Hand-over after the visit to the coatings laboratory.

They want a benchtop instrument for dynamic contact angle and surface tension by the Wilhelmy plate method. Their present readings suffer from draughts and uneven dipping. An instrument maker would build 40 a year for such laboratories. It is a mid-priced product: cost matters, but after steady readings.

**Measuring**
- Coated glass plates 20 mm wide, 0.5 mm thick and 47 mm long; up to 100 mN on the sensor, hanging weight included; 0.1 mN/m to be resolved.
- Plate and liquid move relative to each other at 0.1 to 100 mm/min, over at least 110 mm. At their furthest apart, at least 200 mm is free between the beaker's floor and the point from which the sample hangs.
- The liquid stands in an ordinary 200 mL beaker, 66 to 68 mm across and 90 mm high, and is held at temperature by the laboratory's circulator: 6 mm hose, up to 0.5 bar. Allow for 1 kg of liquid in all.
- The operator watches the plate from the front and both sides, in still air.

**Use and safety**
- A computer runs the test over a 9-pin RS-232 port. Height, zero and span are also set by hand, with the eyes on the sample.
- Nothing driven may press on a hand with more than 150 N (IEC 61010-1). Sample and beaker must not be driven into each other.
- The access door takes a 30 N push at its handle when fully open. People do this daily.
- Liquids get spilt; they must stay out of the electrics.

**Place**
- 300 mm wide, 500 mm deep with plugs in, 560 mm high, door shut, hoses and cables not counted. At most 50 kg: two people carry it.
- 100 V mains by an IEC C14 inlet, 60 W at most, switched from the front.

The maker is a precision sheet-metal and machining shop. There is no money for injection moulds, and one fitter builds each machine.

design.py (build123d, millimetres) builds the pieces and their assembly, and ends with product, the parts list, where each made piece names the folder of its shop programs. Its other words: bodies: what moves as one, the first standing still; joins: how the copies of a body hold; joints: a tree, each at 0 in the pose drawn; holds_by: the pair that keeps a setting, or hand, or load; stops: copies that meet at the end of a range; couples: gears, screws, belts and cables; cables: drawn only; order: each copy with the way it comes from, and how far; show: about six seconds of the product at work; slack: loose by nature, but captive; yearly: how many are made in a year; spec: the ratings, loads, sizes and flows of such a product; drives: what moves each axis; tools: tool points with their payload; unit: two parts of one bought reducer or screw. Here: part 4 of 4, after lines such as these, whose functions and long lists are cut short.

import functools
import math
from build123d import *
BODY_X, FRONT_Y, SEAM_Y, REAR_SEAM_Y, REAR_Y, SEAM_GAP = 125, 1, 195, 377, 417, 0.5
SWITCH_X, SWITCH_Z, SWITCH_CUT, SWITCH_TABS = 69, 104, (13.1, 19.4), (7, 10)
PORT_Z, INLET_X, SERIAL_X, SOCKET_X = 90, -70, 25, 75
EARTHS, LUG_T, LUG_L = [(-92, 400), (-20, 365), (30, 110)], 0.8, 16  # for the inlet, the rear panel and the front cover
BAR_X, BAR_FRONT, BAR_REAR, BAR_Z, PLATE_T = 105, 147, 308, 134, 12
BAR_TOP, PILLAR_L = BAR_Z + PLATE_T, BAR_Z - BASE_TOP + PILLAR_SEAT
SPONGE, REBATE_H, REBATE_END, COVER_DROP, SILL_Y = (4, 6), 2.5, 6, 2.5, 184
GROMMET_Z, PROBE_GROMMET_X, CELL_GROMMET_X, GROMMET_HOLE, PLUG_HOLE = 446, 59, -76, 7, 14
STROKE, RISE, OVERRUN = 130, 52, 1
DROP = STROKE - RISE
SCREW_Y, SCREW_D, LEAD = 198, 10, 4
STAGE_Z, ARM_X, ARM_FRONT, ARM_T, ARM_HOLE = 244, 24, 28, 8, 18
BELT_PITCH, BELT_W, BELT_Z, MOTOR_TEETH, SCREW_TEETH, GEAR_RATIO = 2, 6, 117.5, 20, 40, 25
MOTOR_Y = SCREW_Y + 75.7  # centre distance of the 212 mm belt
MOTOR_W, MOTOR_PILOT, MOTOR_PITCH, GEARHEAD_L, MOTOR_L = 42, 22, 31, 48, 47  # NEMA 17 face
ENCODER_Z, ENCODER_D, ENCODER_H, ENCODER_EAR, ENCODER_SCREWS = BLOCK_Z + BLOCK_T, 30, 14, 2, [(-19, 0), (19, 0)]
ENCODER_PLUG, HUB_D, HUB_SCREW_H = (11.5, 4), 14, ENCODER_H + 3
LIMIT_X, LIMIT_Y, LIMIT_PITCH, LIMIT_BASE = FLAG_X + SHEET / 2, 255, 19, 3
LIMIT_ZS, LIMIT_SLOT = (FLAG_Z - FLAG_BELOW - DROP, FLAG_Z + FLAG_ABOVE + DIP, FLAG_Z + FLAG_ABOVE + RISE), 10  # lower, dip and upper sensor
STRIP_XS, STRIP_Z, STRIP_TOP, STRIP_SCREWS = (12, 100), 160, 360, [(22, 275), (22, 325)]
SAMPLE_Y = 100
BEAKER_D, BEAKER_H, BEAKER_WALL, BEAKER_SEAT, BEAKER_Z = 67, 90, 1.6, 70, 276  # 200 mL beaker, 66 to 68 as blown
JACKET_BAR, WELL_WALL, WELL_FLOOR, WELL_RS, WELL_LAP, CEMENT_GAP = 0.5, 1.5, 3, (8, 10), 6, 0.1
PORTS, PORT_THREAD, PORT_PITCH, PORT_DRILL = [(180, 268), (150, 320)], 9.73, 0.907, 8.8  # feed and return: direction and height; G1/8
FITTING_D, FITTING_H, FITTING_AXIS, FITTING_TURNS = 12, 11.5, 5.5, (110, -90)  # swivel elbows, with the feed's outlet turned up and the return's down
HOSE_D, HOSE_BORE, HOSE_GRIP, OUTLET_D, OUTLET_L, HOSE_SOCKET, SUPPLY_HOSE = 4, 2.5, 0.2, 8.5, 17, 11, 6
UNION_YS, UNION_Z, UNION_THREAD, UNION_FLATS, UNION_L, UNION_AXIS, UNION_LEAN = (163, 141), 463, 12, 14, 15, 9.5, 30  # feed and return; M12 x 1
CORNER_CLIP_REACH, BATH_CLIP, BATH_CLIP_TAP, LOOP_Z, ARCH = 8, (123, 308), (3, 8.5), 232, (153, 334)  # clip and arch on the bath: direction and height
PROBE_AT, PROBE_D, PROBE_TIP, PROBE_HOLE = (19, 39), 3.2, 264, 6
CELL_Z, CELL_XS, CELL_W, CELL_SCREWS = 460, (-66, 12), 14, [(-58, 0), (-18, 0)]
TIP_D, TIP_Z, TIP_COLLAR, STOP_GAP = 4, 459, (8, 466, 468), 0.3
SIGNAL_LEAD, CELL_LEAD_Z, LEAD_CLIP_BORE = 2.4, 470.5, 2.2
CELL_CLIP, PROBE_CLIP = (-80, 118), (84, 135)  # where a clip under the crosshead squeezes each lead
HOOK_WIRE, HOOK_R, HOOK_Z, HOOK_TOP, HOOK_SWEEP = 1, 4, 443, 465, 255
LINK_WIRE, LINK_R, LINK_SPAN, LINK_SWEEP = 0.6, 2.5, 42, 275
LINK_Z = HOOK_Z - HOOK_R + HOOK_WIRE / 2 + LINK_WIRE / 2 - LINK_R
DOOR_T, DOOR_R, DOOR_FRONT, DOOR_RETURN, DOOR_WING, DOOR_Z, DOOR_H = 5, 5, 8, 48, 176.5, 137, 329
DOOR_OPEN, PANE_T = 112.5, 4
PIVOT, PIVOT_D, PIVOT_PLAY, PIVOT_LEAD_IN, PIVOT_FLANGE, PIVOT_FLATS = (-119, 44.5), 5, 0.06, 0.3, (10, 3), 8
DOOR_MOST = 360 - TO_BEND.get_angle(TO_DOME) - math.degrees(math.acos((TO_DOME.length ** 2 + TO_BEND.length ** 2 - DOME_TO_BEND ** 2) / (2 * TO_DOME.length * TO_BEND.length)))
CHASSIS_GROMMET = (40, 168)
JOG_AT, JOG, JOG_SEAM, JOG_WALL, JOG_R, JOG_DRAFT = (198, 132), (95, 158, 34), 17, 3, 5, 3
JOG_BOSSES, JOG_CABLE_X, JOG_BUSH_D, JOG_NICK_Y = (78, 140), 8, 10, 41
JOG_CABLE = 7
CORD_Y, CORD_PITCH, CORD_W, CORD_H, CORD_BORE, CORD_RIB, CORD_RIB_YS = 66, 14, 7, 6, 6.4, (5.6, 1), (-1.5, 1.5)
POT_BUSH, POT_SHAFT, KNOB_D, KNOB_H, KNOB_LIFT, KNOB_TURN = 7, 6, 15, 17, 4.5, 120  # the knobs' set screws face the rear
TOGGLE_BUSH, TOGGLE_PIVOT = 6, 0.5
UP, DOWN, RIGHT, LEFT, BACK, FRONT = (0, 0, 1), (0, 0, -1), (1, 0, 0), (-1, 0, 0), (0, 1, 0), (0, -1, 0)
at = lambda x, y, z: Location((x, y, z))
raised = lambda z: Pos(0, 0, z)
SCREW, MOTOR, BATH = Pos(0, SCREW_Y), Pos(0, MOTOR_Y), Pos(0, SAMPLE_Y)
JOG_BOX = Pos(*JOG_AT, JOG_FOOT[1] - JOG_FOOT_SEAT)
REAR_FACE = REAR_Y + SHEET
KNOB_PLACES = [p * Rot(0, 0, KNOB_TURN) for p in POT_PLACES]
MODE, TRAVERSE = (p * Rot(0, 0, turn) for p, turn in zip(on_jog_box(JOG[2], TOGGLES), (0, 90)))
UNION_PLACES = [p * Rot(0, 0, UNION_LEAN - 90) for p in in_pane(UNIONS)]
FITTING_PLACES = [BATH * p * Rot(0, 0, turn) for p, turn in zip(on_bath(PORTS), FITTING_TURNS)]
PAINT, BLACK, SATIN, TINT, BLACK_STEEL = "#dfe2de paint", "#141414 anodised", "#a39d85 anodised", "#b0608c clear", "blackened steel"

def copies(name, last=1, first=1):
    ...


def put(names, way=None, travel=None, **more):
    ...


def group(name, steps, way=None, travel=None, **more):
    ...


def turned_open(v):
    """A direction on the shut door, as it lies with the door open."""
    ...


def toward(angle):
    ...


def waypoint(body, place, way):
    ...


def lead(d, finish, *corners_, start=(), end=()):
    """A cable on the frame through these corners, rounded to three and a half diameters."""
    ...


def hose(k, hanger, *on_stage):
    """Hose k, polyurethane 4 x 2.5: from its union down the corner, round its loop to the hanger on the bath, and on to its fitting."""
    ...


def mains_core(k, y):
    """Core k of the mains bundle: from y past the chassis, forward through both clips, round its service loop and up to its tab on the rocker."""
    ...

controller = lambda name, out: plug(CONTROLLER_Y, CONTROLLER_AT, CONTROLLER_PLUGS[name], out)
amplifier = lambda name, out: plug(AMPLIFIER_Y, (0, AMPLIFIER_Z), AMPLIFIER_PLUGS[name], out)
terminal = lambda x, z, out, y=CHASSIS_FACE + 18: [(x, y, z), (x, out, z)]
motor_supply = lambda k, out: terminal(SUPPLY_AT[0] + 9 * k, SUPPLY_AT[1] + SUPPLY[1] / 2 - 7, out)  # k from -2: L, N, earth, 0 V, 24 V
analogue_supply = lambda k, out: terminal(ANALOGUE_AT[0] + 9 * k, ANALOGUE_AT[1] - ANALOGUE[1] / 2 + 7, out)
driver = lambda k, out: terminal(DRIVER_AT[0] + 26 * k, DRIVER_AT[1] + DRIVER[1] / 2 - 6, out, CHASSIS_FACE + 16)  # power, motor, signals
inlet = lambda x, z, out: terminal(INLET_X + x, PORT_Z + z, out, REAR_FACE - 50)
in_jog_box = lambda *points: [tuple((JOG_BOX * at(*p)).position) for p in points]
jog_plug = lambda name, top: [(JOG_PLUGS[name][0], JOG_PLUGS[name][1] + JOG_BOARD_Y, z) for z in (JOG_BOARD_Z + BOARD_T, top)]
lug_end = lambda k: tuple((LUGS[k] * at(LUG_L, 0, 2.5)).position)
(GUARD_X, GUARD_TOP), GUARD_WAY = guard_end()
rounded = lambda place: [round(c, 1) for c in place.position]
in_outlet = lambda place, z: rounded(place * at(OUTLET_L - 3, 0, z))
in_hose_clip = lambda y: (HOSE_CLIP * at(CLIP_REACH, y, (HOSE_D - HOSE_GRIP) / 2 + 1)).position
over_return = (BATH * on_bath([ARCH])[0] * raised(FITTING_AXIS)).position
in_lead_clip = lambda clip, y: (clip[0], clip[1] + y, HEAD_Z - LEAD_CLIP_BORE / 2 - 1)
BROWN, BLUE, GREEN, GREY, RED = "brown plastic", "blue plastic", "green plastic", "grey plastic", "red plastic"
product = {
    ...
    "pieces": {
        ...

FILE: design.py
        **{name: {"bought": size, "finish": BLACK_STEEL} for name, size in {
            "Bar bolt": "ISO4762 M5x25", "Frame screw": "ISO4762 M5x20", "Rod screw": "ISO4762 M6x16", "Collar screw": "ISO4026 M6x8", "Post screw": "ISO10642 M4x20",
            "Housing screw": "ISO10642 M3x16", "Block screw": "ISO4762 M4x20", "Pulley screw": "ISO4026 M3x5", "Motor screw": "ISO4762 M3x10",
            "Tension screw": "ISO4762 M4x20", "Nut screw": "ISO4762 M4x20", "Bush screw": "ISO4762 M4x14", "Flag screw": "ISO4762 M3x8", "Strip screw": "ISO4762 M4x8",
            "Limit screw": "ISO4762 M3x10", "Cell screw": "ISO4762 M3x20", "Catch washer": "ISO7089 M3", "Cover screw": "ISO4762 M4x10", "Flange screw": "ISO4762 M3x8",
            "Panel screw": "ISO7380 M3x8", "Lead plate screw": "ISO7380 M3x6", "Lid screw": "ISO4762 M4x20", "Hinge screw": "ISO4762 M4x12",
            "Catch screw": "ISO7380 M3x12", "Bracket screw": "ISO4762 M4x20", "Locknut screw": "ISO4026 M3x3", "Knob screw": "ISO4026 M3x4",
            "Encoder screw": "ISO4762 M3x8", "Hub screw": "ISO4026 M3x4"}.items()},
    },
    "bodies": {
        "frame": ["Base plate-1"],
        "stage": ["Carriage-1", "Ball nut-1", *copies("Nut screw", 4), *copies("Ball bush", 2), *copies("Bush screw", 8), "Stage arm-1", *copies("Arm screw", 8),
                  "Flag-1", *copies("Flag screw", 2), "Bath bottom-1", "Bath tube-1", "Bath ring-1", "Bath seal-1", *copies("Ring washer", 4), *copies("Ring screw", 4),
                  *copies("Hose fitting", 2), "Hose clip-1", "Hose clip screw-1", "Bath well-1", "Beaker-1", "Test liquid-1", "Probe bush-1", "Temperature probe-1"],
        "screw": ["Ball screw-1", *copies("Fixed bearing inner", 2), "Top bearing inner-1", "E-clip-1", "Bearing spacer-1", "Locknut-1", "Locknut screw-1",
                  "Screw pulley-1", "Pulley screw-1", "Encoder hub-1", "Hub screw-1"],
        "gearhead output": ["Gearhead shaft-1", "Slip clutch-1", "Motor pulley-1", "Pulley screw-2"],
        "rotor": ["Motor rotor-1"],
        "cell tip": ["Load cell tip-1", "Sensor hook-1"],
        "link": ["Wire link-1"],
        "sample": ["Clip hook-1", "Sample clip-1", "Sample-1"],
        "door": ["Door-1", *copies("Hinge block", 2), *copies("Hinge washer", 4), *copies("Hinge screw", 4), "Handle-1", *copies("Handle screw", 2),
                 "Magnetic catch-1", *copies("Catch washer", 2), *copies("Catch screw", 2)],
        "rocker": ["Power rocker-1"],
        **{f"knob {k}": [f"Potentiometer shaft-{k}", f"Knob-{k}", f"Knob screw-{k}"] for k in (1, 2, 3)},
        "mode lever": ["Toggle lever-1"],
        "traverse lever": ["Traverse lever-1"],
    },
    "joins": [
        # TIG seams, the outer ones ground flush; the earth studs are stud welded. All is welded before it is painted, with the earth points masked
        ["Deck-1", "Front cover-1", "weld"], ["Lid top-1", "Lid skirt-1", "weld"], *[[b, "Lid top-1", "weld"] for b in copies("Lid boss", 4)],
        ["Earth stud-1", "Rear panel-1", "weld"], ["Earth stud-2", "Front cover-1", "weld"],
        *[[d, "Cross bar-1", "press"] for d in copies("Dowel", 2)], ["Top bearing outer-1", "Top block-1", "press"],
        *[[n, sheet, "press"] for n, sheet in zip(copies("Clinch nut", 8), 3 * ["Left cover-1"] + 3 * ["Right cover-1"] + 2 * ["Rear panel-1"])],
        *[[s, "Chassis-1", "press"] for s in copies("Standoff", 4)], *[[n, "Back panel-1", "press"] for n in copies("Lead plate nut", 2)],
        ["Bath tube-1", "Bath bottom-1", "glue"], ["Bath well-1", "Bath ring-1", "glue"],  # acrylic cement, on annealed pieces
        # The probe's silicone sleeve is squeezed between sheath and hole, and seals both; the beaker only stands in the well
        ["Temperature probe-1", "Probe bush-1", "press"], ["Probe bush-1", "Bath ring-1", "press"], ["Beaker-1", "Bath well-1", "rests"],
        ["Test liquid-1", "Beaker-1", "rests"],
        *[[strip, "Cross bar-1", "glue"] for strip in ("Deck seal-1", *copies("Sill", 2))], *[[f, "Jog box bottom-1", "glue"] for f in copies("Jog foot", 4)],
        ["Seam seal-1", "Left cover-1", "glue"], ["Seam seal-2", "Right cover-1", "glue"],
        ["Sensor hook-1", "Load cell tip-1", "glue"], ["Sample clip-1", "Clip hook-1", "solder"],
        ["Sample clip-1", "Sample-1", "clamp"], ["Power switch-1", "Front cover-1", "snap"],
    ],
    "joints": [
        # The machine clears the whole stroke. With a sample hung, the rise ends at the dip limit: a count of the screw's encoder from the lower sensor, 4 under
        # the sample. The operator sets it anywhere below the dip sensor by giving the computer the sample's length; the controller keeps it in its EEPROM, and the jog box
        # obeys it too. The dip sensor at +35 ends every rise, whatever length is entered. The lift also stops when the hook loses weight
        {"name": "lift", "type": "slide", "on": "frame", "moves": "stage", "at": [0, SCREW_Y, STAGE_Z], "axis": UP, "range": [-DROP, RISE]},
        {"name": "screw", "type": "hinge", "on": "frame", "moves": "screw", "at": [0, SCREW_Y, BAR_TOP], "axis": UP},
        {"name": "gearhead output", "type": "hinge", "on": "frame", "moves": "gearhead output", "at": [0, MOTOR_Y, BAR_Z], "axis": UP},
        {"name": "rotor", "type": "hinge", "on": "frame", "moves": "rotor", "at": [0, MOTOR_Y, BAR_Z + GEARHEAD_L], "axis": UP},
        # The passive force axis: the cell's own flexure carries its tip, which has 0.3 to a stop each way
        {"name": "force", "type": "slide", "on": "frame", "moves": "cell tip", "at": [0, SAMPLE_Y, CELL_Z], "axis": UP, "range": [-STOP_GAP, STOP_GAP], "holds_by": "load"},
        {"name": "link", "type": "hinge", "on": "cell tip", "moves": "link", "at": [0, SAMPLE_Y, HOOK_Z - HOOK_R], "axis": RIGHT, "slack": True},
        {"name": "sample", "type": "hinge", "on": "link", "moves": "sample", "at": [0, SAMPLE_Y, LINK_Z - LINK_SPAN - LINK_R], "axis": BACK, "slack": True},
        # Open, the door swings freely; shut, its magnet holds it with 10 N
        {"name": "door", "type": "hinge", "on": "frame", "moves": "door", "at": [*PIVOT, DOOR_Z], "axis": UP, "range": [DOOR_OPEN - DOOR_MOST, DOOR_OPEN], "holds_by": "hand"},
        {"name": "power", "type": "hinge", "on": "frame", "moves": "rocker", "at": [SWITCH_X, FRONT_Y + 1, SWITCH_Z], "axis": RIGHT, "range": [0, 22],
         "holds_by": ["Power switch-1", "Power rocker-1"]},
        *[{"name": name, "type": "hinge", "on": "frame", "moves": f"knob {k}", "at": list(p.position), "axis": UP, "range": [-150, 150],
           "holds_by": [f"Potentiometer-{k}", f"Potentiometer shaft-{k}"]} for k, name, p in zip((1, 2, 3), ("span", "coarse zero", "fine zero"), KNOB_PLACES)],
        {"name": "mode", "type": "hinge", "on": "frame", "moves": "mode lever", "at": rounded(MODE * raised(TOGGLE_PIVOT)), "axis": BACK, "range": [-14, 14],
         "holds_by": ["Toggle switch-1", "Toggle lever-1"]},
        # The stage is jogged only while this lever is held
        {"name": "traverse", "type": "hinge", "on": "frame", "moves": "traverse lever", "at": rounded(TRAVERSE * raised(TOGGLE_PIVOT)), "axis": RIGHT, "range": [-14, 14], "holds_by": "hand"},
    ],
    "stops": [{"joint": "door", "at": DOOR_OPEN, "between": ["Magnetic catch-1", "Keeper-1"]},
              {"joint": "door", "at": DOOR_OPEN - DOOR_MOST, "between": ["Door-1", "Door stop-1"]}],
    "couples": [
        {"follows": "screw", "drive": "lift", "ratio": -360 / LEAD, "between": ["Ball screw-1", "Ball nut-1"], "unit": True},
        {"follows": "gearhead output", "drive": "screw", "between": ["Motor pulley-1", "Screw pulley-1"], "belt": "Belt-1"},
        {"follows": "rotor", "drive": "gearhead output", "ratio": GEAR_RATIO, "between": ["Motor rotor-1", "Gearhead shaft-1"], "unit": True},
    ],
    # The slip clutch sets the force: 0.03 N m, 2:1 and a 4 mm lead give 61 N at 65% and 85 N at 90%; downward, with the stage's weight, 118 N,
    # under the 150 N of IEC 61010-1. The belt then pulls 5 N. The encoder sees a slip, and the controller stops. 100 mm/min is 1250 rpm at the motor.
    # Unpowered, the loaded stage puts 0.01 N m on the clutch and 0.4 mN m on the motor, whose detent holds ten times that.
    # The drive's set screws go in with thread locker. It cracks acrylic, so all screws, studs and pins at door, pane and bath go in dry; the door stops have a nylon patch
    "drives": [{"joint": "lift", "by": ["Motor-1", "Motor rotor-1"], "rated": 60, "peak": 85, "speed": 100 / 60}],
    "tools": [{"on": "Bath bottom-1", "at": rounded(BATH * raised(BEAKER_Z)), "payload_kg": 1}],
    # Mains 100 V 0.6 A: inlet with 1 A fuse and filter, two-pole rocker, both supplies. The rocker cuts the drive.
    # Earth: from the inlet to a screw of its own in the base plate and to both supplies; a strap each to the rear panel and the front cover;
    # toothed washers bond the side covers and the lid. The front cover's strap and the rocker's cores have slack enough to wire it drawn right off.
    # 24 V 1.5 A from the motor supply: the driver (0.75 A a phase, five-core lead to the motor) and the controller.
    # 5 V 0.5 A from the controller's converter: encoder, three limit sensors, the driver's step inputs, RS-232 and the jog box, each on a plug of its own.
    # Up, down and mode are pulled up on the controller and act when low, so a loose plug or a broken core means stop.
    # In the jog box the potentiometers have 3-way plugs, the mode switch a 4-way and the traverse switch a 5-way one, so unlike leads can't be swapped
    # 12 V 0.2 A from the analogue supply: the amplifier, which feeds the load cell's bridge and reads it and the thermocouple. There is no brake and no fan.
    "cables": [
        lead(2.2, BROWN, *inlet(7, 3, 350), *mains_core(2, 350)),
        lead(2.2, BLUE, *inlet(-7, 3, 356), *mains_core(0, 356)),
        lead(2.2, BROWN, *motor_supply(-2, 346), *mains_core(3, 340)),
        lead(2.2, BLUE, *motor_supply(-1, 352), *mains_core(1, 346)),
        lead(2.2, BROWN, *motor_supply(-2, 340), *analogue_supply(-2, 340)[::-1]),
        lead(2.2, BLUE, *motor_supply(-1, 340), *analogue_supply(-1, 340)[::-1]),
        lead(2.2, GREEN, *motor_supply(0, 340), *analogue_supply(0, 340)[::-1]),
        lead(2.2, GREEN, *inlet(0, 7, 359), (-70, 359, 116), (EARTHS[0][0], 364, 116), (EARTHS[0][0], 364, lug_end(0)[2]), lug_end(0)),
        lead(2.2, GREEN, lug_end(3), (*lug_end(3)[:2], 72), (25, 404, 62), (25, *lug_end(1)[1:]), lug_end(1)),
        lead(2.2, GREEN, lug_end(4), (*lug_end(4)[:2], 68), (-100, 20, 68), (-100, 90, 68), (-45, 138, 66), (105, 138, lug_end(2)[2]), (105, *lug_end(2)[1:]), lug_end(2)),
        lead(2.2, GREEN, *inlet(0, 7, 345), (-49, 358, 130), *motor_supply(0, 358)[::-1]),
        lead(2.2, RED, *motor_supply(2, 346), *driver(-1, 346)[::-1]),
        lead(2.2, "black plastic", *motor_supply(1, 352), *driver(-1, 352)[::-1]),
        lead(1.8, RED, *motor_supply(2, 340), *controller("24 V", 340)[::-1]),
        lead(1.8, "black plastic", *motor_supply(1, 344), *controller("24 V", 344)[::-1]),
        lead(1.8, RED, *analogue_supply(2, 348), (-40, 348, 360), *amplifier("12 V", 262)[::-1]),
        lead(1.8, "black plastic", *analogue_supply(1, 348), (-48, 348, 364), *amplifier("12 V", 258)[::-1]),
        lead(3.5, "black rubber", (9, MOTOR_Y + 23, 222), (40, MOTOR_Y + 23, 222), (40, 280, 195), (40, 280, CHASSIS_GROMMET[1]), (40, 345, CHASSIS_GROMMET[1]), *driver(0, 345)[::-1]),
        lead(3, GREY, *controller("driver", 362), *driver(1, 362)[::-1]),
        lead(3, GREY, (ENCODER_PLUG[0], SCREW_Y, ENCODER_Z + ENCODER_H + ENCODER_PLUG[1]), (ENCODER_PLUG[0], SCREW_Y - 1, 408), (46, SCREW_Y - 5, 408), (46, 280, 408), (48, 340, 304),
             *controller("encoder", 340)[::-1]),
        lead(2, GREY, (LIMIT_X, LIMIT_Y - 1.5, LIMIT_ZS[2] + 11), (LIMIT_X, LIMIT_Y - 1.5, STRIP_TOP + 14), (34, 346, 340), *controller("upper limit", 346)[::-1]),

        lead(2, GREY, (LIMIT_X, LIMIT_Y - 1.5, LIMIT_ZS[1] - 11), (LIMIT_X, LIMIT_Y - 1.5, 280), (108, LIMIT_Y - 1.5, 280), (108, 290, 280), (108, 290, 326), (21, 341, 326),
             *controller("dip limit", 341)[::-1]),
        lead(2, GREY, (LIMIT_X, LIMIT_Y - 1.5, LIMIT_ZS[0] - 11), (LIMIT_X, LIMIT_Y - 1.5, 153), (LIMIT_X, 280, 153), (LIMIT_X, 280, 300), (8, 336, 300), *controller("lower limit", 336)[::-1]),
        lead(4, GREY, *amplifier("controller", 270), (65, 354, 385), *controller("amplifier", 354)[::-1]),
        lead(3, GREY, *terminal(SERIAL_X, PORT_Z, 380, REAR_FACE - 8), *controller("serial", 380)[::-1]),
        lead(4, GREY, *terminal(SOCKET_X, PORT_Z, 376, REAR_FACE - 14), *controller("jog box", 376)[::-1]),
        lead(SIGNAL_LEAD, "black rubber", (CELL_XS[0], SAMPLE_Y, CELL_LEAD_Z), in_lead_clip(CELL_CLIP, SAMPLE_Y - CELL_CLIP[1]), in_lead_clip(CELL_CLIP, 17),
             (CELL_GROMMET_X, 162, GROMMET_Z), (CELL_GROMMET_X, 260, GROMMET_Z), *amplifier("bridge", 260)[::-1]),
        # The probe's lead has 135 mm free before its clip, behind the lid's skirt: it needs 125 with the bath at its lowest, and 142 would reach the link.
        lead(SIGNAL_LEAD, "#1c2a66 plastic", in_lead_clip(PROBE_CLIP, -4), in_lead_clip(PROBE_CLIP, 9), (PROBE_GROMMET_X, 168, GROMMET_Z), (PROBE_GROMMET_X, 190, GROMMET_Z),
             (82, 190, GROMMET_Z), (82, 260, GROMMET_Z), *amplifier("probe", 260)[::-1],
             start=[waypoint("stage", (PROBE_AT[0] + GUARD_X, SAMPLE_Y + PROBE_AT[1], GUARD_TOP), GUARD_WAY), waypoint("frame", (57, 122, 464), FRONT),
                    waypoint("frame", (58, 101, 466), FRONT), waypoint("frame", (71, 88, 468), RIGHT), waypoint("frame", (PROBE_CLIP[0], 101, 470), BACK)]),
        hose(0, in_hose_clip(0), (in_hose_clip(-4), UP), (in_hose_clip(4), UP), (over_return, toward(ARCH[0] + 90))),
        hose(1, (FITTING_PLACES[1] * raised(FITTING_AXIS)).position),
        {"d": JOG_CABLE, "finish": "#9a9ca3 plastic", "through": [
            ["frame", [SOCKET_X, REAR_FACE + 35, PORT_Z], BACK], ["frame", [70, 492, 52], DOWN], ["frame", [86, 462, 18], [0.5, -0.85, 0]], ["frame", [124, 408, 23], [0.57, -0.82, 0.06]],
            ["frame", [175, 330, 30], [0.5, -0.86, 0.05]], ["frame", [205, 258, 26], [0.15, -0.97, -0.2]],
            *[["frame", rounded(JOG_BOX * at(JOG_CABLE_X, y, JOG_SEAM)), FRONT] for y in (JOG[1] / 2 + 8, CORD_Y - 8)]]},
        lead(3.5, GREY, *in_jog_box(*jog_plug("cable", 25), (JOG_CABLE_X, 20, 25), (JOG_CABLE_X, 45, JOG_SEAM), (JOG_CABLE_X, CORD_Y - 8, JOG_SEAM))),
        lead(1.6, RED, *in_jog_box(*jog_plug("span", 25.7), (-14, 24, 25.7), (-25, 35, 25.7), (-25, 43, 25.7))),
        lead(1.6, RED, *in_jog_box(*jog_plug("coarse", 20), (16, 24, 20), (25, 35, 25.7), (25, 43, 25.7))),
        lead(1.6, RED, *in_jog_box(*jog_plug("fine", 25.7), (25, -2, 25.7))),
        lead(1.2, BLUE, *in_jog_box(*jog_plug("mode", 23), (-25, 0, 23), (-25, 4, 18), (-25, 11.6, 18))),
        lead(1.2, BLUE, *in_jog_box(*jog_plug("traverse", 19), (0, -35, 19))),
    ],
    "order": [
        put("Base plate-1"), put(copies("Pillar", 4), UP, 5), put(copies("Pillar screw", 4), DOWN, 35), put("Plinth-1", DOWN, 20),
        *[step for k in (1, 2, 3, 4) for step in group(f"foot {k}", [put(f"Foot-{k}"), put(f"Foot nut-{k}", UP, 42), put(f"Foot spacer-{k}", UP, 36)], DOWN, 36)],
        put(copies("Mains clip", 2), UP, 5), put(copies("Mains clip screw", 2), UP, 12),
        *group("lift", [
            put("Cross bar-1"), put("Deck seal-1", DOWN, 8), put(copies("Dowel", 2), UP, 10), put("Column-1", UP, 10), put(copies("Frame screw", 4), DOWN, 25),
            put(copies("Guide rod", 2), UP, 10), put(copies("Rod screw", 2), DOWN, 20), put(copies("Buffer", 2), UP, 340),
            *group("fixed bearing", [put("Bearing housing-1"), put(["Fixed bearing inner-1", "Fixed bearing outer-1"], UP, 16),
                                     put(["Fixed bearing inner-2", "Fixed bearing outer-2"], UP, 10)], path=[[0, 0, 15], [0, -45, 0]]),
            put("Bearing retainer-1", FRONT, 40), put(copies("Housing screw", 4), UP, 20), put(copies("Sill", 2), UP, 10),
            *group("carriage", [
                put("Carriage-1"), put(copies("Ball bush", 2), UP, 70), put(copies("Bush screw", 8), UP, 18), put("Stage arm-1", DOWN, 20),
                put(copies("Arm screw", 4), DOWN, 18), put("Flag-1", RIGHT, 5), put(copies("Flag screw", 2), RIGHT, 12)], UP, 260),
            put(["Ball screw-1", "Ball nut-1"], UP, 370),
            put(copies("Nut screw", 4), UP, 20), put("Bearing spacer-1", DOWN, 32), put("Locknut-1", DOWN, 28), put("Locknut screw-1", RIGHT, 8),
            *group("top bearing", [put("Top block-1"), put(["Top bearing inner-1", "Top bearing outer-1"], UP, 8)], path=[[0, 0, 35], [0, -45, 0]]),
            put(copies("Block screw", 2), BACK, 25), put("E-clip-1", FRONT, 20), put(copies("Stop collar", 2), UP, 130), put(copies("Collar screw", 2), BACK, 12),
            put(["Encoder-1", "Encoder hub-1"], path=[[0, 0, 22], [0, -45, 0]]), put(copies("Encoder screw", 2), UP, 10), put("Hub screw-1", FRONT, 12),
            put("Screw pulley-1", DOWN, 20), put("Pulley screw-1", RIGHT, 10),
            put("Switch strip-1", BACK, 30), put(copies("Strip screw", 2), BACK, 12), put(copies("Limit switch", 3), RIGHT, 30),
            put(copies("Limit nut", 6), FRONT, 12), put(copies("Limit washer", 6), BACK, 3), put(copies("Limit screw", 6), BACK, 12),
            *group("motor", [
                put(["Gearhead-1", "Gearhead shaft-1", "Motor-1", "Motor rotor-1"]), put("Motor plate-1", DOWN, 30), put(copies("Motor screw", 4), DOWN, 14),
                put(["Slip clutch-1", "Motor pulley-1"], DOWN, 20), put("Pulley screw-2", RIGHT, 10)], DOWN, 120),
            put(copies("Tension washer", 4), UP, 3), put(copies("Tension screw", 4), UP, 24),
            put("Belt-1", in_place="wound"),  # an endless belt, slipped over both pulleys from below with the motor slid forward
            put(copies("Hex spacer", 4), BACK, 8), put("Amplifier board-1", BACK, 5), put(copies("Board screw", 8, 5), BACK, 8)], UP, 30),
        put(copies("Bar washer", 4), UP, 5), put(copies("Bar bolt", 4), UP, 28),
        *group("electronics", [
            put("Chassis-1"), put(copies("Standoff", 4), FRONT, 10), put("Chassis grommet-1", BACK, 6), put(["Motor supply-1", "Analogue supply-1", "Motor driver-1"], BACK, 10),
            put(copies("Unit screw", 6), FRONT, 8), put("Controller board-1", BACK, 5), put(copies("Board screw", 4), BACK, 8)], BACK, 120),
        put(copies("Chassis screw", 2), UP, 10), put(copies("Chassis screw", 4, 3), BACK, 10),
        put(copies("Earth lug", 3), UP, 5), put(copies("Toothed washer", 3), UP, 5), put(copies("Earth screw", 3), UP, 14),
        put("Left post-1", LEFT, 20), put("Post screw-1", LEFT, 24), put("Right post-1", RIGHT, 20), put("Post screw-2", RIGHT, 24),
        *group("back panel", [put("Back panel-1"), put(copies("Lead plate nut", 2), BACK, 4), put("Lead plate-1", FRONT, 5),
                              put(copies("Lead plate screw", 2), FRONT, 8), put(copies("Grommet", 2), FRONT, 6)], UP, 335),
        put("Corner clip-1", FRONT, 12), put(copies("Panel screw", 6), FRONT, 10), put("Keeper-1", FRONT, 5), put(copies("Keeper screw", 2), FRONT, 14),
        *group("bath", [
            put("Bath bottom-1"), put("Bath tube-1", UP, 5), *[put(f"Hose fitting-{k}", toward(a), 10) for k, (a, _) in enumerate(PORTS, 1)],
            put("Hose clip-1", toward(BATH_CLIP[0]), 5), put("Hose clip screw-1", toward(BATH_CLIP[0]), 10),
            *group("bath ring", [put("Bath ring-1"), put("Bath well-1", DOWN, 10), put("Bath seal-1", DOWN, 75), put("Probe bush-1", UP, 14)], UP, 75),
            put(copies("Ring washer", 4), UP, 3), put(copies("Ring screw", 4), UP, 28), put("Beaker-1", UP, 80), put("Test liquid-1", UP, 95),
            put("Temperature probe-1", UP, 95)], FRONT, 170),
        put(copies("Arm screw", 8, 5), DOWN, 18),
        *group("force head", [
            put("Crosshead-1"), *group("cell", [put(["Load cell-1", "Load cell tip-1"]), put("Sensor hook-1", DOWN, 8)], DOWN, 5),
            put(copies("Cell screw", 2), UP, 22), put(copies("Lead clip", 2), DOWN, 5), put(copies("Lead clip screw", 2), DOWN, 8),
            put("Stop bracket-1", DOWN, 5), put("Bracket screw-2", UP, 22),
            put("Sensor shield-1", DOWN, 40), put(copies("Shield screw", 4), DOWN, 8)], UP, 50),
        put(copies("Frame screw", 10, 5), UP, 24), put(copies("Rod screw", 4, 3), UP, 20),
        *group("left cover", [put("Left cover-1"), put(copies("Clinch nut", 3), FRONT, 4), put("Seam seal-1", FRONT, 4)], LEFT, 25),
        *group("right cover", [put("Right cover-1"), put(copies("Clinch nut", 6, 4), FRONT, 4), put("Seam seal-2", FRONT, 4)], RIGHT, 25),
        *group("front cover", [
            put("Front cover-1"), put("Deck-1", UP, 5), put("Earth stud-2", BACK, 5), put("Pin nut-1", DOWN, 12), put("Lower pin-1", UP, 12), put("Pane bracket-1", UP, 5),
            put("Bracket screw-1", UP, 26), put("Deck nut-1", DOWN, 12), *[put(name, BACK, 12) for name in ("Earth lug-5", "Toothed washer-5", "Earth nut-2")],
            put(["Power switch-1", "Switch gasket-1", "Power rocker-1"], FRONT, 25)], path=[[0, 0, -COVER_DROP], [0, -200, 0]]),
        put(copies("Cover washer", 6), DOWN, 3), put(copies("Cover screw", 6), DOWN, 12), put(copies("Flange screw", 4), path=[[0, 12, 0], [0, 0, 280]]),
        put(copies("Rear spacer", 6), BACK, 10),
        *group("rear panel", [
            put("Rear panel-1"), put("Earth stud-1", FRONT, 5), put(copies("Clinch nut", 8, 7), FRONT, 4), put(["Mains inlet-1", "Serial socket-1", "Jog socket-1"], BACK, 55),
            put(copies("Inlet screw", 2) + copies("Jack post", 2), BACK, 10), put(copies("Panel nut", 4), FRONT, 45), put("Socket nut-1", FRONT, 16),
            *[put(name, FRONT, 12) for name in ("Earth lug-4", "Toothed washer-4", "Earth nut-1")]], BACK, 55),
        put(copies("Rear screw", 6), BACK, 10),
        *group("pane", [put("Pane-1"), put(["Feed union-1", "Return union-1"], RIGHT, 18), put(copies("Union nut", 2), LEFT, 14)], LEFT, 20),
        put(copies("Pane screw", 4), LEFT, 12), *[put([f"Door stop-{k}", f"Door stop stud-{k}"], LEFT, 12) for k in (1, 2)],  # the hoses are now clipped and plugged in
        *group("door", [
            put("Door-1"), put(copies("Hinge block", 2), turned_open(LEFT), 5), put(copies("Hinge washer", 4), turned_open(RIGHT), 3),
            put(copies("Hinge screw", 4), turned_open(RIGHT), 14), put("Magnetic catch-1", turned_open(LEFT), 5),
            put(copies("Catch washer", 2), turned_open(RIGHT), 3), put(copies("Catch screw", 2), turned_open(RIGHT), 14),
            put("Handle-1", turned_open(RIGHT), 5), put(copies("Handle screw", 2), turned_open(LEFT), 16)], path=[[0, 0, 7], [-60, -25, 0]]),
        put("Upper pin-1", UP, 38), put("Pin locknut-1", UP, 10),
        *group("lid", [put("Lid top-1"), put("Lid skirt-1", DOWN, 35), put(copies("Lid boss", 4), DOWN, 5)], UP, 35),
        put(copies("Cover washer", 10, 7), path=[[0, 0, -8], [0, -170, 0]]), put(copies("Lid screw", 4), path=[[0, 0, -28], [0, -170, 0]]),
        put(copies("Rear screw", 8, 7), BACK, 10),
        # The clip is threaded on its hook and soldered. In use the link is hung on the sensor's hook first, and the clip in the link
        *group("sample", [put("Sample clip-1"), put("Clip hook-1", in_place="threaded"), put("Sample-1", DOWN, 10)], path=[[0, 0, 4], [0, -12, 0], [0, 0, 48], [0, -120, 0]]),
        put("Wire link-1", in_place="threaded"),
        *group("jog box", [
            put("Jog box bottom-1"), put(copies("Jog foot", 4), DOWN, 3), put("Jog board-1", UP, 15), put(copies("Jog board screw", 4), UP, 10), put("Cable bush-1", UP, 10),
            put("Cord clamp-1", UP, 8), put(copies("Cord clamp screw", 2), UP, 15),
            *group("jog box top", [
                put("Jog box top-1"), *[put([f"Potentiometer-{k}", f"Potentiometer shaft-{k}"], DOWN, 36) for k in (1, 2, 3)], put(copies("Potentiometer nut", 3), UP, 18),
                *[put([f"{name} switch-1", f"{name} lever-1"], DOWN, 34) for name in ("Toggle", "Traverse")], put(copies("Toggle nut", 2), UP, 16),
                put(copies("Knob", 3), UP, 14), put(copies("Knob screw", 3), toward(KNOB_TURN), 8)], UP, 20),
            put(copies("Jog box screw", 4), DOWN, 28)], RIGHT, 20),
    ],
    "show": [{"move": {"lift": -70, "fine zero": 60}, "seconds": 1.2}, {"move": {"door": DOOR_OPEN}, "seconds": 1.2}, {"move": {"lift": 20}, "seconds": 1.8},
             {"move": {"lift": -15}, "seconds": 1}, {"move": {"door": 0, "lift": 0}, "seconds": 1.2}],
    "spec": {"grams": 43000, "volts": 100, "watts": 60, "mates": [["Bath tube-1", "G1/8"]],
             "loads": [{"on": "Bath bottom-1", "newtons": 20, "way": DOWN}, {"on": "Sensor hook-1", "newtons": 0.1, "way": DOWN},
                       {"in": "Bath tube-1", "bar": JACKET_BAR}, {"joint": "door", "newtons": 30}],
             # One closed way, with the two hoses between its three parts: feed union, jacket, return union
             "flows": [{"of": "water", "bar": JACKET_BAR, "in": start, "out": end, "bore": HOSE_BORE} for start, end in (
                 (rounded(UNION_PLACES[0] * raised(3 - UNION_L)), in_outlet(UNION_PLACES[0], UNION_AXIS)),
                 (in_outlet(FITTING_PLACES[0], FITTING_AXIS), in_outlet(FITTING_PLACES[1], FITTING_AXIS)),
                 (in_outlet(UNION_PLACES[1], UNION_AXIS), rounded(UNION_PLACES[1] * raised(3 - UNION_L))))]},
}
